Machine shops struggle to staff one dull, heavy job: lifting steel parts out of mesh bins and setting them into machine tools. They need a six-axis machine tending arm that stands on the floor between bins and machines and comes with its own gripper. Swarf dust and coolant splash reach it all day. Plants move it by fork truck when a line changes. Other tools will be fitted later, so the full payload matters.

The maker builds industrial machinery. It has machining, gear cutting, sheet metal, welding and paint shops, and regular suppliers of castings, forgings, mouldings, extrusions, springs, drives, bearings and cable sets.

| Need | Target or limit |
|---|---|
| Volume | 1,200 a year |
| Payload with tool | 165 kg, centred up to 500 mm from the wrist centre and 250 mm off the flange axis |
| Reach, base axis to wrist centre | 2,655 mm |
| Turn on the base | more than a full circle |
| Axis speeds | base, shoulder, elbow 100°/s; wrist 160°/s |
| Repeatability | ±0.1 mm |
| Parts | steel, 25 kg, from bins 800 mm deep, wrist outside; 10 mm of give at touchdown |
| Power or air lost | no axis falls, no part drops |
| Safety | ISO 10218-1, mechanical ends on the first three axes |
| Supply | 400 V, 2.5 kW mean; 6 bar air; separate control cabinet |
| Protection | IP54 |
| Mass, complete | 1,400 kg at most |
| Base on the floor | 900 × 750 mm at most |
| Existing floor plate | eight M20 at (±277, ±235) and (±235, ±277); 20 mm pins at (232, 232) and (−232, −232) |
| Tool face | ISO 9409-1-125-6-M10 |
| Truck tines | 150 × 60 mm |
| Factory cost | €35,000 at most, without cabinet |

# The design

The axes are J1 (base), J2 (shoulder), J3 (elbow) and J4 to J6 (wrist).

## Holding 165 kg at arm's length

1. **Load cases.** The payload weighs 165 × 9.81 = 1,619 N. At 0.5 m it loads the wrist with 810 N m, or about 870 with the wrist's own weight. On J6 it is 1,619 × 0.25 = 405 N m. With the wrist centre level with J3, J3 carries 1,619 × (1.30 + 0.50) = 2,910 N m plus about 1,120 for the links. J2, leaning fully forward, needs about 9,000 N m.

2. **A jointed arm.** A gantry covering the same circle needs rails over 5.3 m long both ways, which the floor limit forbids. J2 stands 312 mm ahead of J1, the lower arm is 1,075 mm long, and the wrist centre lies 1,280 along and 225 above J3. At J2's limit of 76° the reach is 312 + 1,075 sin 76° + √(1,280² + 225²) = 2,655 mm.

3. **Springs share the shoulder load.** A counterweight 0.5 m behind J2 would need 6,000 / (9.81 × 0.5) = 1,220 kg, most of the mass allowed. Three nested compression springs, about 74 N/mm together, pull on a pin 240 mm from J2 instead. The pull rises from about 8.4 kN upright to 25 kN at 76°, where it acts on a 0.238 m lever: 6.0 kN m. Upright, pin and trunnions lie in line with J2, so the moment is nil. The motor's worst pose is therefore near 30° of lean, where the springs give only about 2.0 kN m. With a tenth less, J2 would need up to 4,980 N m and have 4,890. With a tenth more it would need 5,080 at 60° of backward lean, where it already holds about 4,600 N m against them. Before release, the springs' force must be held within 5% either way, or J2 given a stronger drive. The outer wire is 24 mm thick, and the springs' stress reaches about 700 MPa at 76°. The middle spring is wound left-handed, against its neighbours.

4. **Two motor sizes for six axes.** This serves the cost aim: J1 to J3 share a 30 N m motor, J4 to J6 a 12 N m one, and J2 and J3 share a reducer. Output is motor torque × ratio × 0.85, or the reducer's rating if that is lower. The cycloidal reducers' own main bearings carry the links.

| Axis | Needs, N m | Gives, N m | Ratio | Top speed |
|---|---|---|---|---|
| J1 | acceleration only | 4,590 | 180 | 130°/s |
| J2 | about 4,510 to 4,780 | 4,890 | 192 | 115°/s |
| J3 | about 4,030 | 4,890 | 192 | 125°/s |
| J4 | about 870 | 980 | 112.1 | 180°/s |
| J5 | about 870 | 1,000 | 120.6 | 180°/s |
| J6 | 405 | 600 | 85.0 | 260°/s |

5. **Wrist motors at the elbow.** Three motors of 10.4 kg, moved 1.2 m out to the wrist, would add 31 × 9.81 × 1.2 = 365 N m to J2, which has about 110 to spare. They stand on the elbow's gear case and drive three concentric shafts of 60, 45 and 18 mm. The front splines slide, so the wrist comes off as a unit.

## Turning past a full circle

6. **A stop that swings over.** A fixed block 54 mm wide and a 56 mm pin at 305 mm radius would leave only about 339° of travel. Here the turret's pin throws a pivoted stop from one buffer to the other, which gives ±185°. In a runaway the soft steel stop bends over a shoulder of the base and is replaced.

7. **Cables through the middle.** The J1 reducer is hollow. The harness lies in one loose turn on a tray in the base and rises through a tube of 90 mm bore, with acetal guides at its mouths. Loop and tube share about 170° of twist each way over 1.5 m. Beyond that it is clamped on both sides of J2 and J3 and loops freely round each.

## Stiff links, light far out

8. **Closed boxes.** The lower arm hangs on one side of both reducers, so J1 twists it. At its slimmest, near 720 mm up, J1's full 11 kN m peak gives 11 × 10⁶ / (2 × 30,500 × 12) = 15 MPa in a closed box with 12 mm walls, and an estimated 200 MPa at the worst screw hole. Whether the iron bears that at every start is to be worked out once its grade is set. An open channel of the same size would see over 400 MPa.

9. **Iron near the base, aluminium beyond the elbow.** Turret, lower arm and the balancer's pot and cover are ductile iron; the base is cast iron. Elbow, forearm and wrist are A356, because their weight loads J2 and J3. At the forearm's thin wall, 2.8 kN m on a 182 cm³ section modulus gives 15 MPa. All are sand cast: the closed hollows need cores, and 1,200 a year pays for patterns. Weldments would need long seams and stress relief.

10. **Spur gears hobbed last.** Carburised, ground teeth last longer but need hardening and grinding. Ours are finish-hobbed in 42CrMo4 supplied at 300 HB, which serves the cost aim. Estimated flank pressure is 445 MPa at rated torque, against about 770 allowed.

## Bins, coolant and fork trucks

11. **A magnet on a long stem.** Jaws need room beside the part, and suction fails with its air. A spring switches this magnet on and air switches it off. Its soles reach about 1,200 mm below the flange. At 1,050 mm they would still reach the floor of an 800 mm bin, but the hose loop would dip about 110 mm below the rim. The longer stem takes 150 mm more headroom. The hand slides 15 mm on two 16 mm posts.

12. **Keeping dirt out.** Lip seals, O-rings and, under the gear cover, flange sealant close the grease chambers, and foam gaskets close the connector panel and battery lid. Covers of 2 mm sheet, folded and welded, shield the J1, J2 and elbow motors without press tools.

13. **Fork pockets.** Four bolted steel tubes, 164 × 90 mm clear beside their screw heads, take the tines.

## Making

- Castings: sand cast, then seats and faces milled. Both joint seats of the lower arm are bored in one set-up. Aluminium structural castings arrive in T6.
- Covers, sheet lids, panel and tray: laser cut, folded where needed.
- Pins, bushes and sleeves: turned; press fits on pins ground.
- Long shafts: sawn from shafting, ground, splines milled.
- Balancer springs: coiled, ends ground, shot-peened.
- Fork pockets and stem: sawn from tube.
- Bought: motors, reducers, mitre gears, bearings, seals, buffers, magnet, connectors.

## Assembly and service

1. On an open trestle, pin the swing stop into the base; add cable tube, J1 reducer, centre gear and turret.
2. Fit the J1 motor, the J2 reducer, the lower arm and the J2 motor.
3. Build the balancer aside in a press, and pin it in with the arm upright, against 8.4 kN. Press and puller are still to be designed.
4. Add the elbow with its reducer and motor.
5. Fit forearm and shafts, then the wrist, shimmed on the bench, and its motors.
6. Lay the harness, close panel, lids and covers, fit pockets and tool, grease, and set the zeros and the safety controller's limits.

Grease ports have screw plugs, and the balancer's pins have nipples. Covers unscrew for access to the motors.

## Check against the brief

| Target | Verdict |
|---|---|
| 1,200 a year | not shown: the processes are chosen for it, but machine hours per arm are to be worked out against the shops' capacity |
| 165 kg at the stated offsets | J3 to J6 met, J4 closest with 870 of 980 N m; J2 not shown: it needs 4,510 N m on the planned masses, but the pieces add up about 10% heavier, and 10% of the links' 4,510 + 1,980 − 1,619 × 2.34 = 2,700 N m is 270. That makes 4,780 of 4,890, 2% in hand, which springs a tenth weak would use up; the arm and the life of the balancer springs are to be tested |
| Reach | met, 2,655 mm |
| More than a full circle | met, 370° |
| Axis speeds | met unloaded, 115°/s and 180°/s at the slowest; full load not shown: the torque above half speed is to be worked out from the motors' curves, then tested; missed with parts on the magnet, which travel at 250 mm/s at most |
| ±0.1 mm | to be tested |
| Parts and bins | missed at the floor of far bins: stem long enough, 1,200 mm, and with its soles level it leans 15° and holds the hose loop about 35 mm clear of the rim while the forearm dips 15°. A level forearm lowers the loop's rear clamp by 120 mm, and the loop by about half of that, so it dips about 25 mm below the rim and can snag. How much shorter the loop must be, and what wrist travel that leaves, is to be worked out, and tested at far bins; give met, 15 mm; grip to be tested, about 1,180 N against 245 N |
| Power or air lost | axes met by brakes; part held by the sprung magnet only while its soles are near level and the arm moves slowly, which the safety controller sees to outside the bin, to be tested; J2's brake holds 72 × 192 = 13,800 N m against 4,780, and J4's 24 × 112.1 = 2,690 against 870 |
| ISO 10218-1 | ends fitted on J1 to J3, but a runaway at full reach may use up J1's; assessment and crash test to come |
| Supply | 400 V and 6 bar met; 2.5 kW mean to be tested |
| IP54 | to be tested |
| 1,400 kg | met: 1,140 kg planned, about 1,260 as the pieces add up |
| 900 × 750 mm | met, about 800 × 655 over sockets and battery lid |
| Floor plate, tool face | met: eight 24 mm holes and two 20 mm pin bores at the places given; M10 threads on a 125 mm circle, 80 mm recess, 10 mm dowel |
| Tines | met, 164 × 90 mm clear |
| €35,000 | not costed, for which quotes are needed; shared drives, hobbed gears and folded covers serve it |

Trade-offs, and points still open:

- Motors give rated torque only up to about half speed.
- With the payload at 570 mm, J4 would need 985 N m against 980.
- Gears without case hardening wear sooner.
- At J1's ends the harness curls to about 60 mm radius, where 90 is advised. The loop must be drawn wider, or the cable maker asked to allow 60.
- The turret may give about 0.5 mm per kN sideways at full reach.
- With its soles far from level, the magnet holds only about 6 kg, and a 25 kg part would fall. Level soles can lose it too: at full reach, turning at 100°/s pulls it sideways with 25 × 1.745² × 2.655 = 202 N, against a grip of 6 × 9.81 × (1,180 − 245) / 1,180 = 47 N. Outside the bin, the safety controller therefore keeps loaded soles within 5° of level and at 250 mm/s or less, to be tested. If the brakes slam shut, the grip still slows the part at (47 − 245 × sin 5°) / 25 = 1.0 m/s², so it slides 0.25² / (2 × 1.0) = 0.03 m. Lengthwise it stays on the soles; crosswise they span only 34 mm, so that is to be tested. A quarter turn at full reach then takes 17 s. Parts that need tilting need another hand. The buyer has yet to say whether both will do; if not, this hand needs a stronger magnet or a catch under the part.
- The hanging tool line allows only part of the wrist's travel, and less once its loop is shortened. At the floor of a far 800 mm bin, with the forearm level, the loop dips about 25 mm below the rim until then.
- A full-reach runaway may use up the stop and bring the castings near yield, so they need inspection. The energy it must absorb is to be worked out, and the stop strengthened if it falls short.

The model that follows doesn't have the shorter hose loop. That holds up its release, and so do the balancer springs' tolerance and the tests of the limits on tilt and speed. The limits come first, because a falling part can hurt someone.

design.py (build123d, millimetres) builds the pieces and their assembly, and ends with product, the parts list, where each made piece names the folder of its shop programs. Part 1 of 5:

FILE: design.py
"""Six-axis machine tending arm, 165 kg at 2655 mm, with motor covers, fork pockets and a magnet gripper on a stem."""
import math
from functools import cache
from typing import NamedTuple

from build123d import *


# ---------------------------------------------------------------- axes and pose
J2_X, J2_Z = 312, 670  # shoulder axis from the foot of J1
ARM_LENGTH = 1075
ELBOW_RISE = 225  # J3 to the forearm line
FOREARM_LENGTH = 1280  # J3 to the wrist centre
FLANGE_DROP = 215  # wrist centre to the tool face
TURN, LEAN, DIP = 73, 30, 15  # turret on the base, lower arm from upright, forearm below level

PX, NX, PY, NY, PZ, NZ = (1, 0, 0), (-1, 0, 0), (0, 1, 0), (0, -1, 0), (0, 0, 1), (0, 0, -1)
PITCH = {3: 0.5, 4: 0.7, 5: 0.8, 6: 1, 8: 1.25, 10: 1.5, 12: 1.75, 16: 2, 20: 2.5, 24: 3}
PORT_PITCH = {8: 1, 12: 1.5, 16: 1.5}  # grease ports take DIN 906 taper plugs
CLEAR = {3: 3.4, 4: 4.5, 5: 5.5, 6: 6.6, 8: 9, 10: 11, 12: 13.5, 16: 17.5, 20: 24}
LEAD_IN = 0.5  # chamfer on every seat and shaft end
SEAL_LEAD = (1.5, 2.6)
PLAY, SPIGOT_PLAY = 0.04, 0.15  # off each pilot, and off the large spigots
TIGHT, FLOATING = 0.016, 0.02  # off the seat of a pressed outer ring, M7; on that of a sliding one, H7
WARM_TIGHT, NIP = 0.032, 0.05  # off such a seat in aluminium, P7, which grips up to 60 C; off its depth, so that the retainer clamps the ring
SHIM = 0.5  # each is picked from 0.2 to 0.8, in steps of 0.05, to suit the measured stack
JOURNAL, HUB_PRESS, GROUND = 0.01, 0.03, 0.05  # on each bearing journal, k5; on the seat of a pressed hub, s6; off the bar of a long shaft
BUSH_PRESS = 0.09  # on each bush, outside and inside: its bore closes by as much when it is pressed in
DIAMOND_HALF, DIAMOND_LAND = 10, {8: 1.6, 10: 2}  # diamond pins: length of the shank and of the head, and width of the two lands
SEAL_PRESS = 0.1  # on the rubber case of each shaft seal
CORD, GLAND = 3, (4, 2.4)  # O-rings, and the width and depth of their grooves: squeezed 20%, filled 74%
GASKET = (3, 2)  # closed-cell NBR foam: as cut, and squeezed
WASHER = (18, 10.5, 1.6)  # ISO 7092, hardened, under each M10 head that bears on aluminium
END_WASHERS = {6: (22, 6.6, 2), 8: (28, 9, 3), 12: (44, 13.5, 4)}  # DIN 440, under the screws that draw gears onto their shafts

# ---------------------------------------------------------------- base (x forward, sockets behind)
BASE_HALF, BASE_TOP, BASE_REAR, FOOT_HEIGHT = 305, 178, -455, 40
ANCHOR = (277, 235)
HOUSE_HALF, HOUSE_TOP = 295, 185  # connector housing
PANEL_Z, PANEL_THICK = 93, 6
BATTERY_Y, BATTERY_Z, BATTERY_BOX = -305, 75, (230, 100, 37)
J1_SEAT, TUBE_SEAT = 172, 162  # floors under the J1 carrier and the cable tube
BULKHEAD = (-323, -309)  # the wall that shuts the connector housing
GALLERY, GALLERY_FLOOR = (100, 140), 148  # radii of the ring under the J1 carrier in which the old grease gathers
DRAIN_ANGLE, DRAIN_R, DRAIN_Z = 120, 278, 158  # its outlet
GUIDE_SEAT, GUIDE_SCREWS = 140, (-72, 72)  # a plastic ring lines each mouth of the cable tube
TRAY_Z, TRAY_R, TRAY_EAR = 10, 270, 290  # the sheet on which the harness's loop glides, and the radius of the screws in its ears
ENTRY, ENTRY_WINDOW = (-120, 76), (64, 64)  # y, z and size of the harness's way through it
J1_RANGE = 185
SWING_Z, SWING_WIDTH, SWING_THICK = 42, 54, 36  # swinging stop of J1, on its pin
HORN, HORN_R = (32, 210), 12  # the two rounds of its head: aside and up from the pin
ANVIL_Z, PAD_PROUD = (110, 140), 3  # the shoulders of the base beside the stop, and how far the buffers hold it off them
J1_DOG_X, J1_DOG_D, J1_DOG_BOTTOM, J1_DOG_SEAT = 305, 56, 206, 64  # the turret's pin, which meets the stop's head, and its depth in the turret

# ---------------------------------------------------------------- turret
DISC_D, DISC_BOTTOM, DISC_TOP = 600, 270, 326
DOME_TOP, TUBE_TOP = 378, 392
J1_MODULE, J1_TEETH = 3, (24, 120)
J1_CENTRES, J1_MOTOR_ANGLE, J1_MOTOR_Z = J1_MODULE * sum(J1_TEETH) / 2, 258, 418
J2_SEAT = 20  # y of the barrel's face under the reducer
J2_DEPTH = 63.5  # of the barrel behind that face
MOTOR_BACK, OUTPUT_FACE = 105, 56  # J2 and J3: from that seat to the motor flange, and to the carrier's face
WALL_Y = (-42, -20)
COLUMN = [(284, 106, 272, 326, -104, 54), (350, 106, 298, 358, -116, 62), (500, 106, 316, 364, -98, 40), (660, 120, 330, 366, -54, 18)]  # z, rear, shoulder, nose, right, left
COLUMN_WALL, COLUMN_CORE = 22, (190, 432, 44)  # x, z and diameter of the core's print in the left wall
CENTRE_FLOAT = 0.5  # over the upper bearing of J1's centre gear, which its weight keeps on the lower one
EAR_Y = ((-45, -10), (310, 345))
POCKET = (125, 200, 110, 10)  # fork pocket: length, width, height, wall
POCKET_Z = 310
POCKET_PADS = [(-180, -322), (108, -322), (-215, 425), (108, 425)]
DOG_ANGLE, DOG_RADIUS, DOG_HALF = 59, 216, 32  # stop dog of the lower arm
J2_RANGE, J3_RANGE = (-60, 76), (-180, 80)  # from upright, and from square to the lower arm
PAD_THICK, PAD_BACK = 18, 4  # buffers: 14 of polyurethane over the steel back in which their screws lie flush
OVERRUN = 2  # the stops meet so many degrees past the ranges

# ---------------------------------------------------------------- balancer (x along the rod, origin between the trunnions)
TRUNNION = (-345, 150, 634)
CRANK = 240  # J2 to the rod's pin
POT_D, POT_BORE, POT_REAR, POT_FRONT, COVER_FRONT = 300, 278, -214, 290, 320
TRUNNION_FLAT, TRUNNION_DEPTH = 156, 15.3
ROD_D, EYE_BACK, ROD_LENGTH = 50, 72, 518  # rod from the eye to the nut
PISTON_THICK, SPRING_POCKET = 20, 12  # the pocket is in the front cover
SPRINGS = {"Outer": (24, 266, 6), "Middle": (18, 206, 7.75), "Inner": (14, 158, 9.75)}  # wire, outside, active coils; the middle one is wound left-handed
SPRING_STEP, SPRING_PLAY = 7, 2  # each spring is centred on a step of its own at both ends, and clears the next by 6 a side
SPRING_FREE = 568  # of the outer one; 74 N/mm together: 8.4 kN upright, 25 kN at 76 degrees, 700 MPa at most
FORK_Y = ((95, 122), (178, 215))

# ---------------------------------------------------------------- lower arm and elbow
HUB_R, HEAD_R, ARM_WALL, ARM_OUTER = 185, 178, 12, 305
HUB_FACE, HEAD_FACE = 66, 160
LID_R = 145  # screws of the round lids
ARM_HOLES = [(62, 300), (42, 742)]  # core holes in the inner face
HATCH = (45, 575, 120, 300)  # cable hatch in the outer face: x, z, width, length
HAND_HOLE_D, KEY_HOLE_D = 100, 24  # its openings, over the harness clamps and the earth screw
J3_SEAT = 147
J3_MOTOR_Y = J3_SEAT - MOTOR_BACK
CASE_REAR, CASE_FLOOR, CASE_FRONT = 175, 200, 300  # gear case of the wrist drives
WRIST_MODULE, WRIST_CENTRES = 2, 120
WRIST_TEETH = {"J4": (26, 94), "J5": (31, 89), "J6": (36, 84)}  # stepped, so that each pinion passes clear of the wheels behind its own
WRIST_MOTOR_ANGLE = {"J4": 56, "J5": 124, "J6": 196}  # round the forearm line, from +y
WHEEL_X, WHEEL_FACE = {"J4": 241, "J5": 222, "J6": 203}, 16  # rear face of each wheel, and its width
COVER_Y = -268
SHEET, BEND_R = 2, 2  # motor covers

# ---------------------------------------------------------------- wrist (origin at its centre)
J4_SEAT, J4_FACE = -275, -245
J5_SEAT, BARREL_HALF = -100, 62
GEAR_WALL = (66, 92)
LAY_TEETH = (64, 44)  # step-up from the cross shaft to the lay shaft
LAY_Z = -WRIST_MODULE * sum(LAY_TEETH) / 2
J6_SEAT, J6_FACE = -162, -197
RETAINER_SINK = 6  # room for a bearing's retainer and its screw heads

# ---------------------------------------------------------------- tool (origin on the tool face)
TOOL_PLATE, STEM, STEM_WALL, STEM_LENGTH, STEM_FOOT = 16, 50, 5, 950, 12
CROSS_Z = -TOOL_PLATE - STEM_LENGTH - STEM_FOOT
CROSS_THICK, POST_Y, POST_GAP, TOOL_STROKE = 15, 58, 45, 15
SLIDER_Z, SLIDER_THICK = CROSS_Z - CROSS_THICK - POST_GAP, 15
MAGNET_PIVOT, MAGNET_TILT, MAGNET_HALF = (-30, 0, SLIDER_Z - 95), -15, 30
MAGNET_LOCK = 16  # from the pivot to the screws that fix the tilt


class Motor(NamedTuple):
    """A flanged servo motor with brake and absolute encoder."""
    square: float
    pilot: float
    circle: float
    bolt: int
    shaft: float
    shaft_length: float
    length: float
    cap: float
    cap_length: float
    socket: float  # power socket behind the flange
    flange: float
    plug: int  # thread of the power socket
    seal: float  # O-ring under the flange
    collar: float  # from the flange to the shoulder on the shaft
    draw: int  # thread in the shaft's end


LARGE = Motor(174, 114.3, 200, 12, 35, 70, 235, 96, 48, 190, 16, 23, 125, 7, 12)  # J1 to J3
SMALL = Motor(130, 110, 145, 8, 24, 58, 180, 80, 45, 125, 12, 17, 117, 5, 8)  # J4 to J6
KEYS = {18: (6, 6, 3.5), 24: (8, 7, 4), 35: (10, 8, 5)}  # DIN 6885 keys: width, height, depth in the shaft
SPLINES, SPLINE_COUNT = {18: (6, 2.2), 45: (12, 3), 60: (14, 3)}, 4  # straight-sided splines: width and depth of the shaft's grooves
SPLINE_PLAY = {18: 0, 45: 0, 60: 0.12}  # on the width of the front grooves, which slide, beside the socket's own play


# ================================================================ features
class Holes(NamedTuple):
    """Like holes that start at spots and go in against out. A sink (diameter, height) stands over each spot."""
    spots: list
    out: tuple
    d: float
    depth: float
    kind: str = "through"  # or tapped, tapped through, port, reamed, reamed flat, reamed through
    sink: tuple = None


class Bore(NamedTuple):
    """A stepped seat: (diameter, depth from the mouth), the widest first. An O-ring slides into the diameter that is sealed."""
    at: tuple
    out: tuple
    steps: list
    through: bool = True
    sealed: float = None

    def leads(self):
        """Diameter, depth of the mouth, and width and depth of the lead-in of each step."""
        tops = [0] + [depth for _, depth in self.steps]
        return [(d, top, *(SEAL_LEAD if d == self.sealed else (LEAD_IN, LEAD_IN) if depth - top > 2 else (0, 0))) for (d, depth), top in zip(self.steps, tops)]


class BackFace(NamedTuple):
    """The ring behind a flange on which screw heads bear."""
    at: tuple
    out: tuple
    inner: float
    outer: float
    width: float = 6


class Groove(NamedTuple):
    """The groove in a flat face for an O-ring of that bore."""
    at: tuple
    out: tuple
    bore: float


def tapped(spots, out, m, depth, through=False):
    return Holes(spots, out, m, depth, "tapped through" if through else "tapped")


def cleared(spots, out, m, depth, sink=None):
    return Holes(spots, out, CLEAR[m], depth, sink=sink)


def ports(spots, out, m, depth):
    return Holes(spots, out, m, depth, "port")


def reamed(spots, out, d, depth):
    return Holes(spots, out, d, depth, "reamed")


def zero_mark(at, out):
    """Each axis has one on either link. At its zero the two lie in line, and take the pins of the mastering gauge"""
    return Holes([at], out, 6, 6, "reamed flat")


def polar(r, angle, about=(0, 0)):
    return about[0] + r * math.cos(math.radians(angle)), about[1] + r * math.sin(math.radians(angle))


def point(axis, t, u, v):
    """The point at t along an axis; (u, v) are the other two coordinates in their order."""
    return {"x": (t, u, v), "y": (u, t, v), "z": (u, v, t)}[axis]


def ring(axis, t, r, angles, about=(0, 0)):
    return [point(axis, t, *polar(r, a, about)) for a in angles]


def every(count, start=0):
    return [start + 360 * k / count for k in range(count)]


def shifted(spots, way, by):
    return [tuple(Vector(p) + Vector(way) * by) for p in spots]


def seat(at, out, across=None):
    """The place at a point with its z along out."""
    across = across or (PY if abs(Vector(out).Y) < 1e-6 else PZ if abs(Vector(out).Z) < 1e-6 else PX)
    return Plane(tuple(at), x_dir=across, z_dir=out).location


def spot(frame, *p):
    return tuple((frame * Pos(*p)).position)


def way(frame, v):
    return tuple(Vector(spot(frame, *v)) - frame.position)


def across(axis, t):
    return {"x": Plane.YZ.offset(t), "y": Plane.XZ.offset(-t), "z": Plane.XY.offset(t)}[axis]


def outline(corners):
    """A polygon; a third number rounds that corner."""
    with BuildSketch() as s:
        Polygon(*[c[:2] for c in corners], align=None)
        for c in corners:
            if len(c) > 2 and c[2]:
                fillet(s.vertices().sort_by_distance((*c[:2], 0))[0], c[2])
    return s.sketch


def oblong(u0, u1, v0, v1, r=0):
    return outline([(u0, v0, r), (u1, v0, r), (u1, v1, r), (u0, v1, r)])


def centred(length, width, r=0):
    return oblong(-length / 2, length / 2, -width / 2, width / 2, r)


def discs(d, *centres):
    with BuildSketch() as s:
        with Locations(*(centres or [(0, 0)])):
            Circle(d / 2)
    return s.sketch


def prism(axis, t0, t1, sketch, edge=0, mode=Mode.ADD):
    """Extrudes a sketch along an axis from t0 to t1; edge rounds both rims."""
    with BuildPart() as p:
        extrude(across(axis, t0) * sketch, t1 - t0, dir=point(axis, 1, 0, 0))
        if edge:
            rims = p.faces().filter_by(across(axis, 0))
            fillet([e for f in rims for e in f.edges()], edge)
    add(p.part, mode=mode)


def spun(axis, corners, about=(0, 0), mode=Mode.ADD):
    """Revolves corners (radius, place along the axis, fillet)."""
    with BuildPart() as p:
        revolve(Plane.XZ * outline(corners), Axis.Z)
    add(seat(point(axis, 0, *about), point(axis, 1, 0, 0), {"x": NZ, "y": NZ, "z": PX}[axis]) * p.part, mode=mode)


def cutter(feature):
    """The half section of a hole or bore, with its mouth at 0."""
    if isinstance(feature, Groove):
        inner = (feature.bore + CORD - GLAND[0]) / 2
        return [(inner, 0), (inner + GLAND[0], 0), (inner + GLAND[0], -GLAND[1]), (inner, -GLAND[1])]
    if isinstance(feature, BackFace):
        return [(feature.inner, 0), (feature.outer + 1, 0), (feature.outer + 1, feature.width), (feature.inner, feature.width)]
    if isinstance(feature, Bore):
        corners = [(0, 0)]
        for (d, top, wide, deep), (_, depth) in zip(feature.leads(), feature.steps):
            corners += [(d / 2 + wide, -top)] * bool(wide) + [(d / 2, -top - deep), (d / 2, -depth)]
        return corners + [(0, -depth)]
    r, depth = feature.d / 2, feature.depth
    mouth = [(0, feature.sink[1]), (feature.sink[0] / 2, feature.sink[1]), (feature.sink[0] / 2, 0)] if feature.sink else [(0, 0)]
    if feature.kind in ("tapped", "reamed"):
        core, more = ((feature.d - PITCH[feature.d]) / 2, 2.5 * PITCH[feature.d]) if feature.kind == "tapped" else (r - 0.1, 1)
        return mouth + [(r, 0), (r, -depth), (core, -depth), (core, -depth - more), (0, -depth - more - 0.6 * core)]
    return mouth + [(r, 0), (r, -depth), (0, -depth)]


def machine(features):
    """Cuts holes and bores into the piece that is being built."""
    tools = []
    for feature in features.values() if isinstance(features, dict) else features:
        with BuildPart() as tool:
            revolve(Plane.XZ * outline(cutter(feature)), Axis.Z)
        tools += [seat(p, feature.out) * tool.solid() for p in (feature.spots if isinstance(feature, Holes) else [feature.at])]
    if tools:
        add(tools, mode=Mode.SUBTRACT)


def machined(blank, features):
    with BuildPart() as p:
        add(blank)
        machine(features)
    return p.part


class Round(NamedTuple):
    """A turned shape: (diameter, up to z) outside and inside, both from z = 0."""
    outer: list
    inner: list = ()
    lead: tuple = (LEAD_IN, LEAD_IN)  # width and length

    def side(self, steps, sign):
        """Corners (r, z) of one side, each edge that stands out broken by the lead-in."""
        corners, z0, (wide, long) = [], 0, self.lead
        for k, (d, z1) in enumerate(steps):
            for z, other, step in ((z0, k - 1, 1), (z1, k + 1, -1)):
                proud = not 0 <= other < len(steps) or sign * (d - steps[other][0]) > 2.5 * wide
                corners += [(d / 2 - sign * wide, z), (d / 2, z + step * long)][::step] if proud else [(d / 2, z)]
            z0 = z1
        return corners

    def section(self):
        inside = self.side(self.inner, -1) if self.inner else [(0, 0), (0, self.outer[-1][1])]
        return self.side(self.outer, 1) + inside[::-1]


def turned(shape, features=()):
    with BuildPart() as p:
        spun("z", shape.section())
        machine(features)
    return p.part


@cache
def sleeve(outside, bore, length):
    with BuildPart() as p:
        with BuildSketch():
            Circle(outside / 2)
            Circle(bore / 2, mode=Mode.SUBTRACT)
        extrude(amount=length)
    return p.part


def strip(path, t=SHEET, r=BEND_R):
    """The section of a sheet that is folded along path, its middle line."""
    ways = [(Vector(b) - Vector(a)).normalized() for a, b in zip(path, path[1:])]
    sides = {1: [], -1: []}
    for k, p in enumerate(path):
        a, b = ways[max(k - 1, 0)], ways[min(k, len(ways) - 1)]
        mitre, turn = Vector(-a.Y - b.Y, a.X + b.X) / (1 + a.dot(b)), a.cross(b).Z
        for side, corners in sides.items():
            q = Vector(p) + mitre * (side * t / 2)
            corners.append((q.X, q.Y, 0 if abs(turn) < 1e-6 else r if turn * side > 0 else r + t))
    return outline(sides[1] + sides[-1][::-1])


def turned_by(corners, angle, about=(0, 0)):
    """Corners swung about the origin, then moved to about."""
    return [(*polar(math.hypot(*c[:2]), math.degrees(math.atan2(c[1], c[0])) + angle, about), *c[2:]) for c in corners]


# ================================================================ frames
J2 = (J2_X, J2_Z)
LINE = (0, ELBOW_RISE)
J1_MOTOR = polar(J1_CENTRES, J1_MOTOR_ANGLE)
WRIST_MOTORS = {j: polar(WRIST_CENTRES, a, LINE) for j, a in WRIST_MOTOR_ANGLE.items()}
BASE = Rot(0, 0, -TURN)
TURRET = Location()
ARM = Pos(J2_X, 0, J2_Z) * Rot(0, LEAN, 0)
ELBOW = ARM * Pos(0, 0, ARM_LENGTH) * Rot(0, DIP - LEAN, 0)
WRIST = ELBOW * Pos(FOREARM_LENGTH, 0, ELBOW_RISE)
TILT = WRIST * Rot(0, -DIP, 0)
TOOL = TILT * Pos(0, 0, -FLANGE_DROP)
MAGNET = TOOL * Pos(MAGNET_PIVOT) * Rot(0, MAGNET_TILT, 0)
# With the arm upright the pin lies on the line from J2 to the trunnions, so the balancer gives no moment.
PIN = polar(CRANK, math.degrees(math.atan2(TRUNNION[2] - J2_Z, TRUNNION[0] - J2_X)))
REACH = Vector(spot(ARM, PIN[0], TRUNNION[1], PIN[1])) - Vector(TRUNNION)
BALANCER = Pos(TRUNNION) * Rot(0, -math.degrees(math.atan2(REACH.Z, REACH.X)), 0)
ROD = BALANCER * Pos(REACH.length, 0, 0)
SPRING_START = REACH.length - EYE_BACK - ROD_LENGTH + PISTON_THICK
SPRING_FITTED = POT_FRONT + SPRING_POCKET - SPRING_START
SPRING_RISE = {name: k * SPRING_STEP for k, name in enumerate(SPRINGS)}  # of each seat over the outer spring's
SPRING_SPIGOTS = [(outside - 2 * wire - SPRING_PLAY, SPRING_RISE[name] + SPRING_STEP) for name, (wire, outside, _) in SPRINGS.items()]
# The J1 stop leans to one side on a buffer. The dog throws it over as it passes, and so J1 has more than a full turn.
# Both horns stand above the dog's end. In an overrun the dog bends the stop over a shoulder of the base, and it is replaced.
DOG_FRONT = polar(J1_DOG_X, J1_RANGE + OVERRUN - 180)[1] + J1_DOG_D / 2
SWING = math.degrees(math.asin((DOG_FRONT + HORN_R) / math.hypot(*HORN)) + math.atan2(*HORN))
SWING_POCKET = (BULKHEAD[1], BULKHEAD[1] + SWING_THICK + 4)
SWING_PIVOT = Pos(sum(SWING_POCKET) / 2, 0, SWING_Z)
J1_STOPS = [SWING_PIVOT * Rot(s * SWING, 0, 0) * seat((0, -s * (SWING_WIDTH / 2 + PAD_THICK), 64), (0, s, 0), PZ) for s in (1, -1)]

# Bolt patterns that the reducers set
CARRIER_ANGLES = [a + k for a in every(3, 60) for k in (-22.5, -7.5, 7.5, 22.5)]
J5_CARRIER_ANGLES = [a + k for a in every(3) for k in (-20, 0, 20)]
J1_CASE_ANGLES = [*range(20, 171, 15), 208, 223, 296, 311, 326]
J1_CARRIER_R, J1_CASE_R, MAIN_CARRIER_R, MAIN_CASE_R = 165, 245, 105, 152.5
MAIN_CASE_ANGLES, WRIST_CASE_ANGLES, J4_CARRIER_ANGLES, J6_CASE_ANGLES = every(16, 11.25), every(12, 15), every(9, 20), every(12, 90)[1:]
J4_CASE_R, J4_CARRIER_R, J5_CASE_R, J5_CARRIER_R, J6_CASE_R, J6_CARRIER_R = 112, 80, 99, 60, 90, 50
J4_PIN_ANGLE, J5_PIN_ANGLE, J6_PIN_ANGLE = 40, 60, 90  # at each wrist carrier the pilot centres, one diamond pin sets the angle, and the screws' grip carries the torque


# ================================================================ base
BATTERY_SCREWS = [(x, BATTERY_Y, BATTERY_Z + z) for x in (-102, 102) for z in (-37, 37)]
PANEL_SCREWS = [(y, PANEL_Z + z) for y in range(-268, 269, 134) for z in (-76, 76)]
PANEL_SIZE, PANEL_OPENING = (560, 174, 8), (510, 132, 14)  # length, width, corner
BATTERY_FACE, BATTERY_OPENING = (*BATTERY_BOX[:2], 10), (186, 84, 12)
ENTRY_SCREWS = [(u, v) for u in (-41, 41) for v in (-26, 26)]
SWING_PIN = (25, 70)
BASE_CUTS = {
    "seat": Bore((0, 0, BASE_TOP), PZ, [(390, BASE_TOP - J1_SEAT), (150, BASE_TOP - TUBE_SEAT), (96, BASE_TOP - GUIDE_SEAT)]),
    "carrier seal": Groove((0, 0, J1_SEAT), PZ, 367),
    "tube seal": Groove((0, 0, TUBE_SEAT), PZ, 103),
    "carrier": tapped(ring("z", J1_SEAT, J1_CARRIER_R, CARRIER_ANGLES), PZ, 16, 28),
    "tube": tapped(ring("z", TUBE_SEAT, 62, every(4, 45)), PZ, 6, 14),
    "J1 outlet": ports(ring("z", DRAIN_Z, DRAIN_R, [DRAIN_ANGLE]), (*polar(1, DRAIN_ANGLE), 0), 16, 14),
    "grease way": Holes(ring("z", DRAIN_Z, DRAIN_R, [DRAIN_ANGLE]), (*polar(1, DRAIN_ANGLE), 0), 16 - PORT_PITCH[16], DRAIN_R - GALLERY[1] + 8),
    "cable guide": tapped([(x, 0, GUIDE_SEAT) for x in GUIDE_SCREWS], NZ, 6, 12),
    "tray": tapped(ring("z", TRAY_Z, TRAY_EAR, every(4, 45)), NZ, 6, 12),
    "anchors": cleared([(sx * a, sy * b, FOOT_HEIGHT - 2) for sx in (-1, 1) for sy in (-1, 1) for a, b in (ANCHOR, ANCHOR[::-1])], PZ, 20, FOOT_HEIGHT - 2, (40, 2)),
    "panel": tapped([(BASE_REAR, y, z) for y, z in PANEL_SCREWS], NX, 6, 12),
    "battery lid": tapped(BATTERY_SCREWS, NY, 6, 12),
    "battery holder": tapped([(x, BATTERY_Y + 18, BATTERY_Z) for x in (-80, 80)], NY, 4, 9),
    "entry": tapped([(BULKHEAD[0], ENTRY[0] + y, ENTRY[1] + z) for y, z in ENTRY_SCREWS], NX, 5, 8),
    "stop pin": Holes([(BULKHEAD[0], 0, SWING_Z)], NX, *SWING_PIN, "reamed through"),
    **{f"stop {end}": tapped([spot(pad, x, 0, 0) for x in (-14, 14)], way(pad, PZ), 6, 10) for end, pad in enumerate(J1_STOPS)},
    **{f"floor pin {s}": Bore((s * 232, s * 232, 0), NZ, [(20, 18)], False) for s in (-1, 1)},  # locate the robot on its floor plate
    "J1 zero": zero_mark((0, -276, 165), NY),
    "earth": tapped([(-424, -HOUSE_HALF, 14)], NY, 6, 12),
    "top holes": tapped([(x, 12 - HOUSE_HALF, HOUSE_TOP) for x in (-435, -413)], PZ, 5, 10),
    "battery lead": Holes([(-80, BATTERY_Y + 18, BATTERY_Z + 22)], NY, 12, 55),
    **{f"side {s}": tapped([(-424, s * HOUSE_HALF, z) for z in (40, 105)], (0, s, 0), 10, 16) for s in (-1, 1)},
}


@cache
def base_body():
    with BuildPart() as p:
        prism("z", 0, 22, oblong(-BASE_HALF, BASE_HALF, -BASE_HALF + 8, BASE_HALF - 8, 30))
        for angle in every(4):
            foot = [(205, 120), (BASE_HALF + 2, 212, 24), (BASE_HALF + 2, 262, 24), (262, BASE_HALF + 2, 24), (212, BASE_HALF + 2, 24), (120, 205)]
            prism("z", 0, FOOT_HEIGHT, outline(turned_by(foot, angle)))
            extrude(Rot(0, 0, angle + 45) * (Plane.XZ * outline([(255, 30), (334, 30), (334, FOOT_HEIGHT + 2), (255, 140)])), 30, both=True)  # buttress
        spun("z", [(0, 10), (295, 10), (290, 60, 150), (268, 135, 80), (268, BASE_TOP), (0, BASE_TOP)])
        half = [(BASE_REAR, HOUSE_HALF, 8), (-392, HOUSE_HALF, 10), (-385, 215, 45), (-325, 190, 12)]
        prism("z", 0, HOUSE_TOP, outline(half + [(x, -y, r) for x, y, r in half[::-1]]), edge=5)
        prism("y", -190, 190, outline([(-340, 0), (-150, 0), (-150, 140), (-300, 140, 14), (-326, 180), (-340, 180)]))
        prism("y", BATTERY_Y, -235, oblong(-BATTERY_BOX[0] / 2, BATTERY_BOX[0] / 2, BATTERY_Z - BATTERY_BOX[1] / 2, BATTERY_Z + BATTERY_BOX[1] / 2, 10))
        prism("y", -276, -250, oblong(-18, 18, 120, BASE_TOP - 2, 4))  # pad of the zero mark
        prism("x", 250, 298, oblong(-70, 70, 15, 115, 8))  # pad of the rating plate
        prism("z", HOUSE_TOP - 4, HOUSE_TOP + 2, oblong(-438, -386, -220, -154, 4))  # pad of a label
        prism("y", -HOUSE_HALF - 4, 8 - HOUSE_HALF, oblong(-442, -406, 128, 140, 3))  # ledge over the side holes
        add(Rot(0, 0, DRAIN_ANGLE) * seat((DRAIN_R - 24, 0, DRAIN_Z), PX) * plate(discs(34), 24))  # boss of the grease outlet
        # The cone is open below and drains to the front; the connector housing is a closed box
        spun("z", [(0, 0), (274, 0), (268, 60), (248, 130, 20), (92, 130, 4), (87, GUIDE_SEAT, 3), (0, GUIDE_SEAT)], mode=Mode.SUBTRACT)
        spun("z", [(GALLERY[0], BASE_TOP), (GALLERY[0], GALLERY_FLOOR, 6), (GALLERY[1], GALLERY_FLOOR, 2), (GALLERY[1], BASE_TOP)], mode=Mode.SUBTRACT)
        for angle in every(4, 45):
            prism("z", 0, TRAY_Z, Rot(0, 0, angle) * oblong(TRAY_R - 30, TRAY_EAR + 14, -19, 19, 12), mode=Mode.SUBTRACT)
        prism("x", 260, BASE_HALF, oblong(-15, 15, -10, 8, 4), mode=Mode.SUBTRACT)
        prism("x", BULKHEAD[1], -150, oblong(-172, 172, -30, 124, 16), mode=Mode.SUBTRACT)
        prism("x", BASE_REAR, -404, Pos(0, PANEL_Z) * centred(*PANEL_OPENING), mode=Mode.SUBTRACT)
        prism("x", -435, -345, oblong(-182, 182, 12, 166, 14), mode=Mode.SUBTRACT)
        prism("x", -350, BULKHEAD[0], oblong(-176, 176, 12, 128, 14), mode=Mode.SUBTRACT)
        prism("x", *BULKHEAD, Pos(ENTRY) * centred(*ENTRY_WINDOW, 8), mode=Mode.SUBTRACT)
        prism("y", BATTERY_Y, BATTERY_Y + 18, Pos(0, BATTERY_Z) * centred(*BATTERY_OPENING), mode=Mode.SUBTRACT)
        # Pocket of the J1 stop, which drains into the cone
        low, top = ANVIL_Z
        half = [(60, 6, 10), (97, 56, 10), (97, low, 10), (180, low, 0), (180, top - 6, 0)]
        prism("x", BULKHEAD[1], BULKHEAD[0] + SWING_PIN[1], outline(half + [(-y, z, r) for y, z, r in half[::-1]]))
        flank = [(*spot(J1_STOPS[1], x, 0, rise)[1:], r) for x, rise, r in ((-45, 0, 0), (28, 0, 3), (28, PAD_THICK - PAD_PROUD, 2))]
        crest = flank[-1][0] + (top - flank[-1][1]) * math.tan(math.radians(SWING))
        half = [(32, 0, 0), (32, 22, 0), *flank, (crest, top, 10), (176, top, 0), (176, HOUSE_TOP, 0)]
        prism("x", *SWING_POCKET, outline(half + [(-y, z, r) for y, z, r in half[::-1]]), mode=Mode.SUBTRACT)
    return p.part


def make_base():
    return machined(base_body(), BASE_CUTS)


def make_cable_tray():
    with BuildSketch() as s:
        Circle(TRAY_R)
        split(bisect_by=Plane.YZ.offset(BULKHEAD[0] + SWING_PIN[1] + 4))
        with PolarLocations(TRAY_R, 4, 45):
            RectangleRounded(2 * (TRAY_EAR + 10 - TRAY_R), 30, 8)
    return plate(s.sketch, SHEET, [(CLEAR[6], [polar(TRAY_EAR, a) for a in every(4, 45)])])


BATTERY_LID_CUTS = {"screws": cleared([(x, z - BATTERY_Z, BATTERY_BOX[2] - 3) for x, _, z in BATTERY_SCREWS], PZ, 6, BATTERY_BOX[2] - 3, (12, 3))}


@cache
def battery_lid_body():
    length, width, height = BATTERY_BOX
    with BuildPart() as p:
        prism("z", 0, height, oblong(-length / 2, length / 2, -width / 2, width / 2, 10))
        fillet(p.edges().group_by(Axis.Z)[-1], 4)
        prism("z", -10, height - 5, oblong(-93, 93, -44, 44, 12), edge=4, mode=Mode.SUBTRACT)
    return p.part


def make_battery_lid():
    return machined(battery_lid_body(), BATTERY_LID_CUTS)


def make_battery_gasket():
    return plate(centred(*BATTERY_FACE) - centred(*BATTERY_OPENING), GASKET[0], [(CLEAR[6], [(x, z - BATTERY_Z) for x, _, z in BATTERY_SCREWS])])


SWING_STOP_CUTS = {"eye": Bore((0, 0, SWING_THICK / 2), PZ, [(SWING_PIN[0] + 0.1, SWING_THICK)])}
STOP_PIN = Round([(SWING_PIN[0] + 0.04, SWING_PIN[1])])  # s6 in both walls of the pocket
J1_DOG = Round([(J1_DOG_D + 0.06, DISC_BOTTOM - J1_DOG_BOTTOM + J1_DOG_SEAT)], lead=(1, 1))  # s6; 570 MPa under the 150 kN that bend the stop


def make_swing_stop():
    half = SWING_WIDTH / 2
    with BuildPart() as p:
        wide, low, high = HORN[0] + HORN_R, HORN[1] - HORN_R, HORN[1] + HORN_R
        side = [(half, -half, half - 1), (half, low - 18, 16), (wide, low + 5, HORN_R), (wide, high, HORN_R)]
        prism("z", -SWING_THICK / 2, SWING_THICK / 2, outline(side + [(-x, y, r) for x, y, r in side[::-1]]))
        machine(SWING_STOP_CUTS)
    return p.part


def make_stop_pin():
    return turned(STOP_PIN)


def make_j1_dog():
    return turned(J1_DOG)


# ================================================================ turret
def stop_face(end):
    """The face of the lug that the arm's dog meets just past that end (0 or 1) of J2's range."""
    sign = (1, -1)[end]
    angle = DOG_ANGLE - J2_RANGE[end] + OVERRUN * sign
    (x, z), = turned_by([(DOG_RADIUS, sign * (DOG_HALF + PAD_THICK))], angle, J2)
    return angle, seat((x, 4, z), point("y", 0, *polar(1, angle - 90 * sign)), point("y", 0, *polar(1, angle)))


EAR = (TRUNNION[0], TRUNNION[2])
SHIELD_Y, SHIELD_SCREWS = -80, [(-304, 535), (-215, 620)]
COVER_POST = (-150, -234, 458)
DECK_CLAMP = (40, 290, 405)  # foot of the harness clamp before J2
WALL_CLAMPS = [((-190, WALL_Y[1], 422), PY), ((-160, WALL_Y[0], 482), NY)]  # feet of the clamps for the J1 and J2 cables
TURRET_CUTS = {
    "J1 seat": Bore((0, 0, DISC_BOTTOM), NZ, [(440, 14)], False, 440),
    "centre": Bore((0, 0, 354), NZ, [(150 + FLOATING, 18 + CENTRE_FLOAT), (125, 31), (104, TUBE_TOP - 354)]),
    "J1 case": cleared(ring("z", DISC_TOP - 2, J1_CASE_R, J1_CASE_ANGLES), PZ, 16, DISC_TOP - 2 - DISC_BOTTOM, (32, 18)),
    "J1 pilot": Bore((*J1_MOTOR, J1_MOTOR_Z), PZ, [(LARGE.pilot, 8)], False),
    "J1 seal": Groove((*J1_MOTOR, J1_MOTOR_Z), PZ, LARGE.seal),
    "J1 motor": tapped(ring("z", J1_MOTOR_Z, LARGE.circle / 2, every(4, 45), J1_MOTOR), PZ, 12, 24, True),
    "J2 seat": Bore((J2_X, J2_SEAT + 3, J2_Z), PY, [(327, 3), (284, J2_DEPTH + 3)], False, 284),
    "J2 case": tapped(ring("y", J2_SEAT, MAIN_CASE_R, MAIN_CASE_ANGLES, J2), PY, 12, 23),
    "J2 pilot": Bore((J2_X, J2_SEAT - MOTOR_BACK, J2_Z), NY, [(LARGE.pilot, MOTOR_BACK - J2_DEPTH)]),
    "J2 seal": Groove((J2_X, J2_SEAT - MOTOR_BACK, J2_Z), NY, LARGE.seal),
    "J2 motor": tapped(ring("y", J2_SEAT - MOTOR_BACK, LARGE.circle / 2, every(4, 45), J2), NY, 12, 22),
    "dog arc": tapped(ring("y", -57, 155, range(40, 131, 15), J2), NY, 10, 14),
    "switch": tapped([(J2_X + x, J2_SEAT - MOTOR_BACK, J2_Z + 114) for x in (-16, 24)], NY, 8, 12),
    "wall pad": tapped([(x, -50, 730) for x in (-55, -3)], NY, 8, 14),
    "right ear": Bore((EAR[0], EAR_Y[0][0], EAR[1]), NY, [(55, EAR_Y[0][1] - EAR_Y[0][0])]),
    "left ear": Bore((EAR[0], EAR_Y[1][1], EAR[1]), PY, [(55, EAR_Y[1][1] - EAR_Y[1][0])]),
    "right pin": tapped(ring("y", EAR_Y[0][0], 38, every(4, 45), EAR), NY, 8, 14),
    "left pin": tapped(ring("y", EAR_Y[1][1], 38, every(4, 45), EAR), PY, 8, 14),
    **{f"pocket {k}": tapped([(x + dx, y, POCKET_Z) for dx in (-32, 32)], PY if y > 0 else NY, 16, 28) for k, (x, y) in enumerate(POCKET_PADS)},
    **{f"stop {end}": tapped([spot(stop_face(end)[1], x, 0, 0) for x in (-14, 14)], way(stop_face(end)[1], PZ), 6, 12) for end in (0, 1)},
    "shield": tapped([(x, SHIELD_Y + SHEET, z) for x, z in SHIELD_SCREWS], NY, 8, 16),
    "cover": tapped([COVER_POST], NY, 8, 16),
    "rear": tapped([(-290, 209, z) for z in (334, 376)], NX, 10, 16),
    "J1 grease": ports([(J1_MOTOR[0], -298, 366)], NY, 12, 40),
    "J1 vent": ports([(*polar(150, 130), DOME_TOP)], PZ, 12, 24),  # lets the air out at the first filling
    "J2 inlet": ports([(J2_X + 108, J2_SEAT - MOTOR_BACK, J2_Z)], NY, 12, MOTOR_BACK - J2_DEPTH),
    "deck": Holes([(x, 385, 340) for x in (-235, 130)], PZ, 22, 62),  # for lifting hooks
    "cable guide": tapped([(0, y, TUBE_TOP) for y in GUIDE_SCREWS], PZ, 6, 12),
    **{f"wall clamp {k}": tapped([(x, y, z + dz) for dz in (-28, 28)], out, 6, 14) for k, ((x, y, z), out) in enumerate(WALL_CLAMPS)},
    "J1 dog": Bore((J1_DOG_X, 0, DISC_BOTTOM), NZ, [(J1_DOG_D, J1_DOG_SEAT)], False),
    "dog vent": Holes([(J1_DOG_X, 0, DISC_BOTTOM + J1_DOG_SEAT)], NZ, 12, COLUMN[1][0] - DISC_BOTTOM - J1_DOG_SEAT),
    "J1 zero": zero_mark((0, -DISC_D / 2, DISC_BOTTOM + 14), NY),
    "J2 zero": zero_mark((J2_X + 178, 8, J2_Z), PX),
    "deck clamp": tapped([(DECK_CLAMP[0] + x, *DECK_CLAMP[1:]) for x in (-28, 28)], PZ, 6, 14),
}


def column(wall=0):
    """The box under the barrel of J2, or with a wall the room inside it."""
    with BuildPart() as p:
        for z, rear, shoulder, nose, right, left in COLUMN[bool(wall):]:
            with BuildSketch(across("z", z)):
                add(outline([(rear, right, 28), (shoulder, right, 30), (nose, -34, 30), (nose, left, 30), (rear, left, 28)]))
                if wall:
                    offset(amount=-wall)
        loft(ruled=True)
    return p.part


@cache
def turret_body():
    with BuildPart() as room:
        add(column(COLUMN_WALL))
        spun("y", [(0, -150), (180, -150), (180, -8, 20), (196, 10), (196, 100), (0, 100)], J2, mode=Mode.SUBTRACT)
        prism("z", 560, 700, discs(1000), mode=Mode.SUBTRACT)
        spun("z", [(0, DISC_TOP), (212, DISC_TOP), (208, DOME_TOP + 2, 14), (0, DOME_TOP + 2)], mode=Mode.SUBTRACT)
    with BuildPart() as p:
        spun("z", [(0, DISC_BOTTOM), (DISC_D / 2, DISC_BOTTOM), (DISC_D / 2, DISC_TOP, 7), (209, DISC_TOP, 10), (205, DOME_TOP, 14),
                   (92, DOME_TOP, 5), (88, TUBE_TOP), (0, TUBE_TOP)])
        # Deck and pads for the fork pockets
        prism("z", 282, 340, outline([(-284, 60, 10), (-284, 419, 10), (175, 419, 10), (215, 190, 30), (120, 60, 10)]), edge=5)
        for x, y in POCKET_PADS:
            prism("y", *sorted((y, y * 0.45)), oblong(x - 60, x + 60, POCKET_Z - 32, POCKET_Z + 24, 6))
        prism("y", DECK_CLAMP[1] - 14, DECK_CLAMP[1] + 14, outline([(DECK_CLAMP[0] + x, z, 4) for x, z in ((-50, 320), (50, 320), (40, DECK_CLAMP[2]), (-40, DECK_CLAMP[2]))]))
        # Pedestal of the J1 motor
        spun("z", [(0, 300), (83, 300), (83, 334, 6), (76, 345, 10), (76, 380, 10), (84, 398), (0, 398)], J1_MOTOR)
        prism("z", J1_MOTOR_Z - 24, J1_MOTOR_Z, oblong(J1_MOTOR[0] - 87, J1_MOTOR[0] + 87, J1_MOTOR[1] - 87, J1_MOTOR[1] + 87, 14))
        prism("y", -298, -270, discs(38, (J1_MOTOR[0], 366)))
        prism("y", COVER_POST[1], -208, outline([(-162, 471, 8), (-162, 430, 8), (-132, 400, 8), (-120, 400), (-120, 416), (-138, 416, 4), (-138, 471, 8)]))
        # Right wall, from the balancer's ear to the barrel, with a window over the cable tube
        prism("y", *WALL_Y, outline([(-292, 312, 8), (255, 312, 8), (300, 640, 8), (170, 815, 8), (-215, 728, 200), (-345, 706, 8), (-335, 510, 60), (-292, 400, 60)]), edge=6)
        prism("y", -60, 0, oblong(-100, 100, TUBE_TOP, 530, 8), mode=Mode.SUBTRACT)
        prism("y", -50, -30, oblong(-70, 10, 712, 748, 6))
        with BuildPart():  # its top edge widens into the upper stop lug
            prism("y", -38, J2_SEAT, outline([(-10, 742), (130, 760), (130, 840), (112, 840), (88, 799, 50), (-10, 772)]))
            prism("z", 700, 900, outline([(-10, -38), (130, -38), (130, J2_SEAT), (90, J2_SEAT, 40), (-10, -26)]), mode=Mode.INTERSECT)
        for x, z in SHIELD_SCREWS:
            spun("y", [(0, SHIELD_Y + SHEET), (11, SHIELD_Y + SHEET), (15, -30), (0, -30)], (x, z))
        ear = [(-436, 690, 60), (-255, 721, 20), (-255, 560, 20), (-335, 500, 20)]
        prism("y", EAR_Y[0][0] + 2, EAR_Y[0][1], outline(ear), edge=7)
        prism("y", EAR_Y[1][0], EAR_Y[1][1] - 2, outline([(-436, 690, 60), (-285, 712, 60), (-60, 325, 8), (-280, 325, 8), (-280, 420, 60), (-335, 500, 60)]), edge=7)
        prism("y", EAR_Y[0][0], -30, discs(106, EAR))
        prism("y", 330, EAR_Y[1][1], discs(106, EAR))
        prism("x", -290, -264, outline([(110, 300, 8), (360, 300, 8), (360, 412, 14), (160, 428, 14), (148, 345, 20), (110, 335, 8)]), edge=5)
        # Barrel of J2 on its hollow column
        add(column())
        spun("y", [(0, J2_SEAT + 2), (178, J2_SEAT + 2, 20), (230, 70), (0, 70)], J2, mode=Mode.SUBTRACT)  # it is dished round reducer and motor
        spun("y", [(0, J2_SEAT - MOTOR_BACK + 3), (142, J2_SEAT - MOTOR_BACK + 3, 20), (190, -120), (0, -120)], J2, mode=Mode.SUBTRACT)
        prism("y", -38, J2_SEAT, outline([(340, 446), (358, 446), (368, 482, 28), (446, 472), (446, 540), (340, 540)]))  # gusset to the lower stop lug
        spun("z", [(0, DISC_BOTTOM), (50, DISC_BOTTOM), (50, 346, 12), (0, 346)], (J1_DOG_X, 0))
        spun("y", [(0, J2_SEAT - MOTOR_BACK), (128, J2_SEAT - MOTOR_BACK, 4), (131, -69, 3), (144, -68, 4), (149, -54, 2), (168, -52, 8), (178, -36, 12),
                   (178, J2_SEAT + 3), (0, J2_SEAT + 3)], J2)
        revolve(Pos(J2_X, 0, J2_Z) * Rot(0, -22, 0) * outline([(120, -78), (158, -76, 14), (174, -40), (120, -40)]), Axis((J2_X, 0, J2_Z), PY), 190)  # collar
        prism("y", J2_SEAT - MOTOR_BACK, -56, Pos(J2) * outline([(-48, 100), (-36, 132, 8), (4, 139, 80), (46, 130, 8), (62, 100)]))  # pad for a limit switch
        spun("y", [(0, J2_SEAT - MOTOR_BACK + 6), (14, J2_SEAT - MOTOR_BACK + 6, 3), (19, -50), (0, -50)], polar(134, 168, J2))
        with BuildSketch(mode=Mode.PRIVATE) as arc:
            with BuildLine(mode=Mode.PRIVATE):
                middle = CenterArc(J2, 155, 33, 107)
            SlotArc(middle, 28)
        prism("y", -57, -40, arc.sketch)
        for end, sign in enumerate((1, -1)):
            face = DOG_HALF + PAD_THICK
            lug = [(165, sign * face), (248, sign * face, 5), (258, sign * 100, 10), (195, sign * 150, 10), (125, sign * 118)]
            prism("y", -40, J2_SEAT + 2, outline(turned_by(lug, stop_face(end)[0], J2)))
        add(room.part, mode=Mode.SUBTRACT)
        prism("x", 320, 380, oblong(-30, 3, 349, 440, 14), mode=Mode.SUBTRACT)  # it drains here
        prism("y", 0, 70, discs(COLUMN_CORE[2], COLUMN_CORE[:2]), mode=Mode.SUBTRACT)
        for x0, x1 in ((-270, -62), (-48, 160)):  # the deck is cored out from below
            prism("z", 270, 324, oblong(x0, x1, 120, 368, 12) - discs(DISC_D + 4), mode=Mode.SUBTRACT)
        # Gear chamber of J1
        spun("z", [(0, DISC_BOTTOM), (204, DISC_BOTTOM), (200, 308, 6), (189, 314, 6), (189, 354, 6), (0, 354)], mode=Mode.SUBTRACT)
        prism("z", 306, J1_MOTOR_Z, discs(98, J1_MOTOR), mode=Mode.SUBTRACT)
    return p.part


def make_turret():
    return machined(turret_body(), TURRET_CUTS)


POCKET_WINDOW = (96, 44)
POCKET_CUTS = {"screws": cleared([(x, POCKET[3], 0) for x in (-32, 32)], PY, 16, POCKET[3])}


def make_fork_pocket():
    length, width, height, wall = POCKET
    with BuildPart() as p:
        prism("x", -length / 2, length / 2, oblong(0, width, -height / 2, height / 2, 2 * wall))
        prism("x", -length / 2, length / 2, oblong(wall, width - wall, wall - height / 2, height / 2 - wall, wall), mode=Mode.SUBTRACT)
        with BuildSketch(across("y", width)):
            SlotOverall(*POCKET_WINDOW)
        extrude(amount=2 * wall, mode=Mode.SUBTRACT)
        machine(POCKET_CUTS)
    return p.part


# ================================================================ balancer
POT_BOLT_ANGLES = every(8, 22.5)
POT_CUTS = {
    "mouth": Bore((POT_FRONT, 0, 0), PX, [(POT_BORE + 4, 8)], False),
    "cover": tapped(ring("x", POT_FRONT, 154, POT_BOLT_ANGLES), PX, 12, 24),
    "lid": tapped(ring("x", POT_REAR, 72, (0, 180)), NX, 6, 16, True),
    "eye bolt": tapped([(POT_FRONT - 24, 0, 174)], PZ, 16, 20),
    **{f"trunnion {s}": Bore((0, s * TRUNNION_FLAT, 0), (0, s, 0), [(55, TRUNNION_DEPTH), (48, 20)]) for s in (-1, 1)},
}

@cache
def balancer_pot_body():
    r = POT_D / 2
    with BuildPart() as p:
        spun("x", [(0, POT_REAR), (92, POT_REAR), (95, POT_REAR + 3), (r, POT_REAR + 8, 38), (r, POT_FRONT - 62, 30), (165, POT_FRONT - 40, 10), (165, POT_FRONT), (0, POT_FRONT)])
        prism("x", POT_FRONT - 48, POT_FRONT, discs(30, *[polar(154, a) for a in POT_BOLT_ANGLES]))
        spun("y", [(0, -TRUNNION_FLAT), (45, -TRUNNION_FLAT), (75, -125), (75, 125), (45, TRUNNION_FLAT), (0, TRUNNION_FLAT)])
        spun("z", [(0, -172), (18, -172, 5), (27, -140), (0, -140)], (-30, 0))  # drain boss
        spun("z", [(0, 145), (23, 145), (19, 174, 3), (0, 174)], (POT_FRONT - 24, 0))  # lifting boss
        spun("x", [(0, POT_REAR), (55, POT_REAR), (55, POT_REAR + 16), (90, POT_REAR + 16), (POT_BORE / 2, POT_REAR + 20, 26), (POT_BORE / 2, POT_FRONT), (0, POT_FRONT)], mode=Mode.SUBTRACT)
    return p.part


def make_balancer_pot():
    return machined(balancer_pot_body(), POT_CUTS)


COVER_THICK = COVER_FRONT - POT_FRONT
POT_COVER_CUTS = {
    "guide": Bore((0, 0, COVER_THICK + 10), PZ, [(60, COVER_THICK + 75)]),
    "screws": cleared(ring("z", COVER_THICK - 13, 154, POT_BOLT_ANGLES), PZ, 12, COVER_THICK - 13, (25, 13)),
    "grease": tapped([(0, 54.1, COVER_THICK + 6.5)], (0, *polar(1, 31)), 6, 32, True),  # into the room between bush and wiper
}


@cache
def balancer_cover_body():
    spigot = (POT_BORE + 4 - SPIGOT_PLAY) / 2
    seats = [corner for d, top in SPRING_SPIGOTS[::-1] for corner in ((d / 2 - 0.5, SPRING_POCKET - top, 1.5), (d / 2, SPRING_POCKET - top + SPRING_STEP))]
    with BuildPart() as p:
        spun("z", [(0, -65), (42, -65), (46, seats[0][1], 8), *seats, (spigot - 4, SPRING_POCKET), (spigot - 4, -5), (spigot, -5), (spigot, 0), (165, 0),
                   (165, 12), (158, COVER_THICK, 6), (58, COVER_THICK, 5), (52, COVER_THICK + 10), (0, COVER_THICK + 10)])
        prism("z", 0, COVER_THICK - 11, discs(30, *[polar(154, a) for a in POT_BOLT_ANGLES]))
    return p.part


def make_balancer_cover():
    return machined(balancer_cover_body(), POT_COVER_CUTS)


# ================================================================ lower arm (z from J2 to J3)
HEAD = (0, ARM_LENGTH)
ARM_FRONT = [(180, 150), (172, 300), (164, 570), (158, 760), (166, 940)]  # (x, z) of the front edge
ARM_REAR = [(-118, 880), (-70, 740), (-52, 560), (-54, 380), (-76, 250), (-128, 152)]
ARM_INNER = [(84, 360), (124, 560), (149, 720)]  # (y, z) where the inner face sweeps out
J3_STOPS = [seat((-83, 116, 859), (-0.6, 0, 0.8), PY), seat((-25, 114, 847), PX, PY)]  # upper pad
ARM_CLAMPS = (HATCH[1] - 100, HATCH[1] + 100)
CLAMP_FLOOR = 215  # y of the pads inside the arm
ARM_EARTH = (HATCH[0] + 40, CLAMP_FLOOR, HATCH[1] + 10)
HATCH_SCREWS = [(x, z) for x in (-HATCH[2] / 2 - 11, HATCH[2] / 2 + 11) for z in (-130, 0, 130)]
ARM_CUTS = {
    "J2 seat": Bore((0, HUB_FACE, 0), NY, [(253, J2_SEAT + OUTPUT_FACE - HUB_FACE)], False),
    "J3 seat": Bore((0, HEAD_FACE, ARM_LENGTH), NY, [(331, 33), (253, J3_SEAT + OUTPUT_FACE - HEAD_FACE)], False),
    "J2 carrier": cleared(ring("y", J2_SEAT + OUTPUT_FACE + 26, MAIN_CARRIER_R, CARRIER_ANGLES), PY, 16, 26, (26, 6)),
    "J3 carrier": cleared(ring("y", J3_SEAT + OUTPUT_FACE + 21, MAIN_CARRIER_R, CARRIER_ANGLES, HEAD), PY, 16, 21, (26, 6)),
    "J2 seal": Groove((0, J2_SEAT + OUTPUT_FACE, 0), NY, 169),
    "J3 seal": Groove((0, J3_SEAT + OUTPUT_FACE, ARM_LENGTH), NY, 169),
    "J2 grease": ports([(x, J2_SEAT + OUTPUT_FACE + 28, 0) for x in (-45, 45)], PY, 16, 22),
    "J3 grease": ports([(x, J3_SEAT + OUTPUT_FACE + 23, ARM_LENGTH) for x in (-45, 45)], PY, 16, 17),
    "fork": Bore((PIN[0], FORK_Y[0][0], PIN[1]), NY, [(40, FORK_Y[1][1] - FORK_Y[0][0])]),
    "keeper": tapped(ring("y", FORK_Y[1][1], 29, (90, 270), PIN), PY, 6, 12),
    "lids": tapped([p for at in ((0, 0), HEAD) for p in ring("y", ARM_OUTER + 3, LID_R, every(4, 45), at)], PY, 6, 15, True),
    "hatch": tapped([(HATCH[0] + x, ARM_OUTER + 3, HATCH[1] + z) for x, z in HATCH_SCREWS], PY, 6, 15, True),
    "clamps": tapped([(HATCH[0] + x, CLAMP_FLOOR, z) for z in ARM_CLAMPS for x in (-28, 28)], PY, 6, 14),
    "earth": tapped([ARM_EARTH], PY, 6, 12),
    "J2 switch": tapped([(x, HUB_FACE - 10, 209) for x in (42, 75)], NY, 6, 12),
    "J3 switch": tapped([(-58, 84, 866), (-36, 84, 862)], NY, 5, 8),
    "J2 zero": zero_mark((HUB_R, 110, 0), PX),
    "J3 zero": zero_mark((-HEAD_R, 208, ARM_LENGTH), NX),
    **{f"stop {end}": tapped([spot(pad, x, 0, 0) for x in (-14, 14)], way(pad, PZ), 6, 12) for end, pad in enumerate(J3_STOPS)},
}
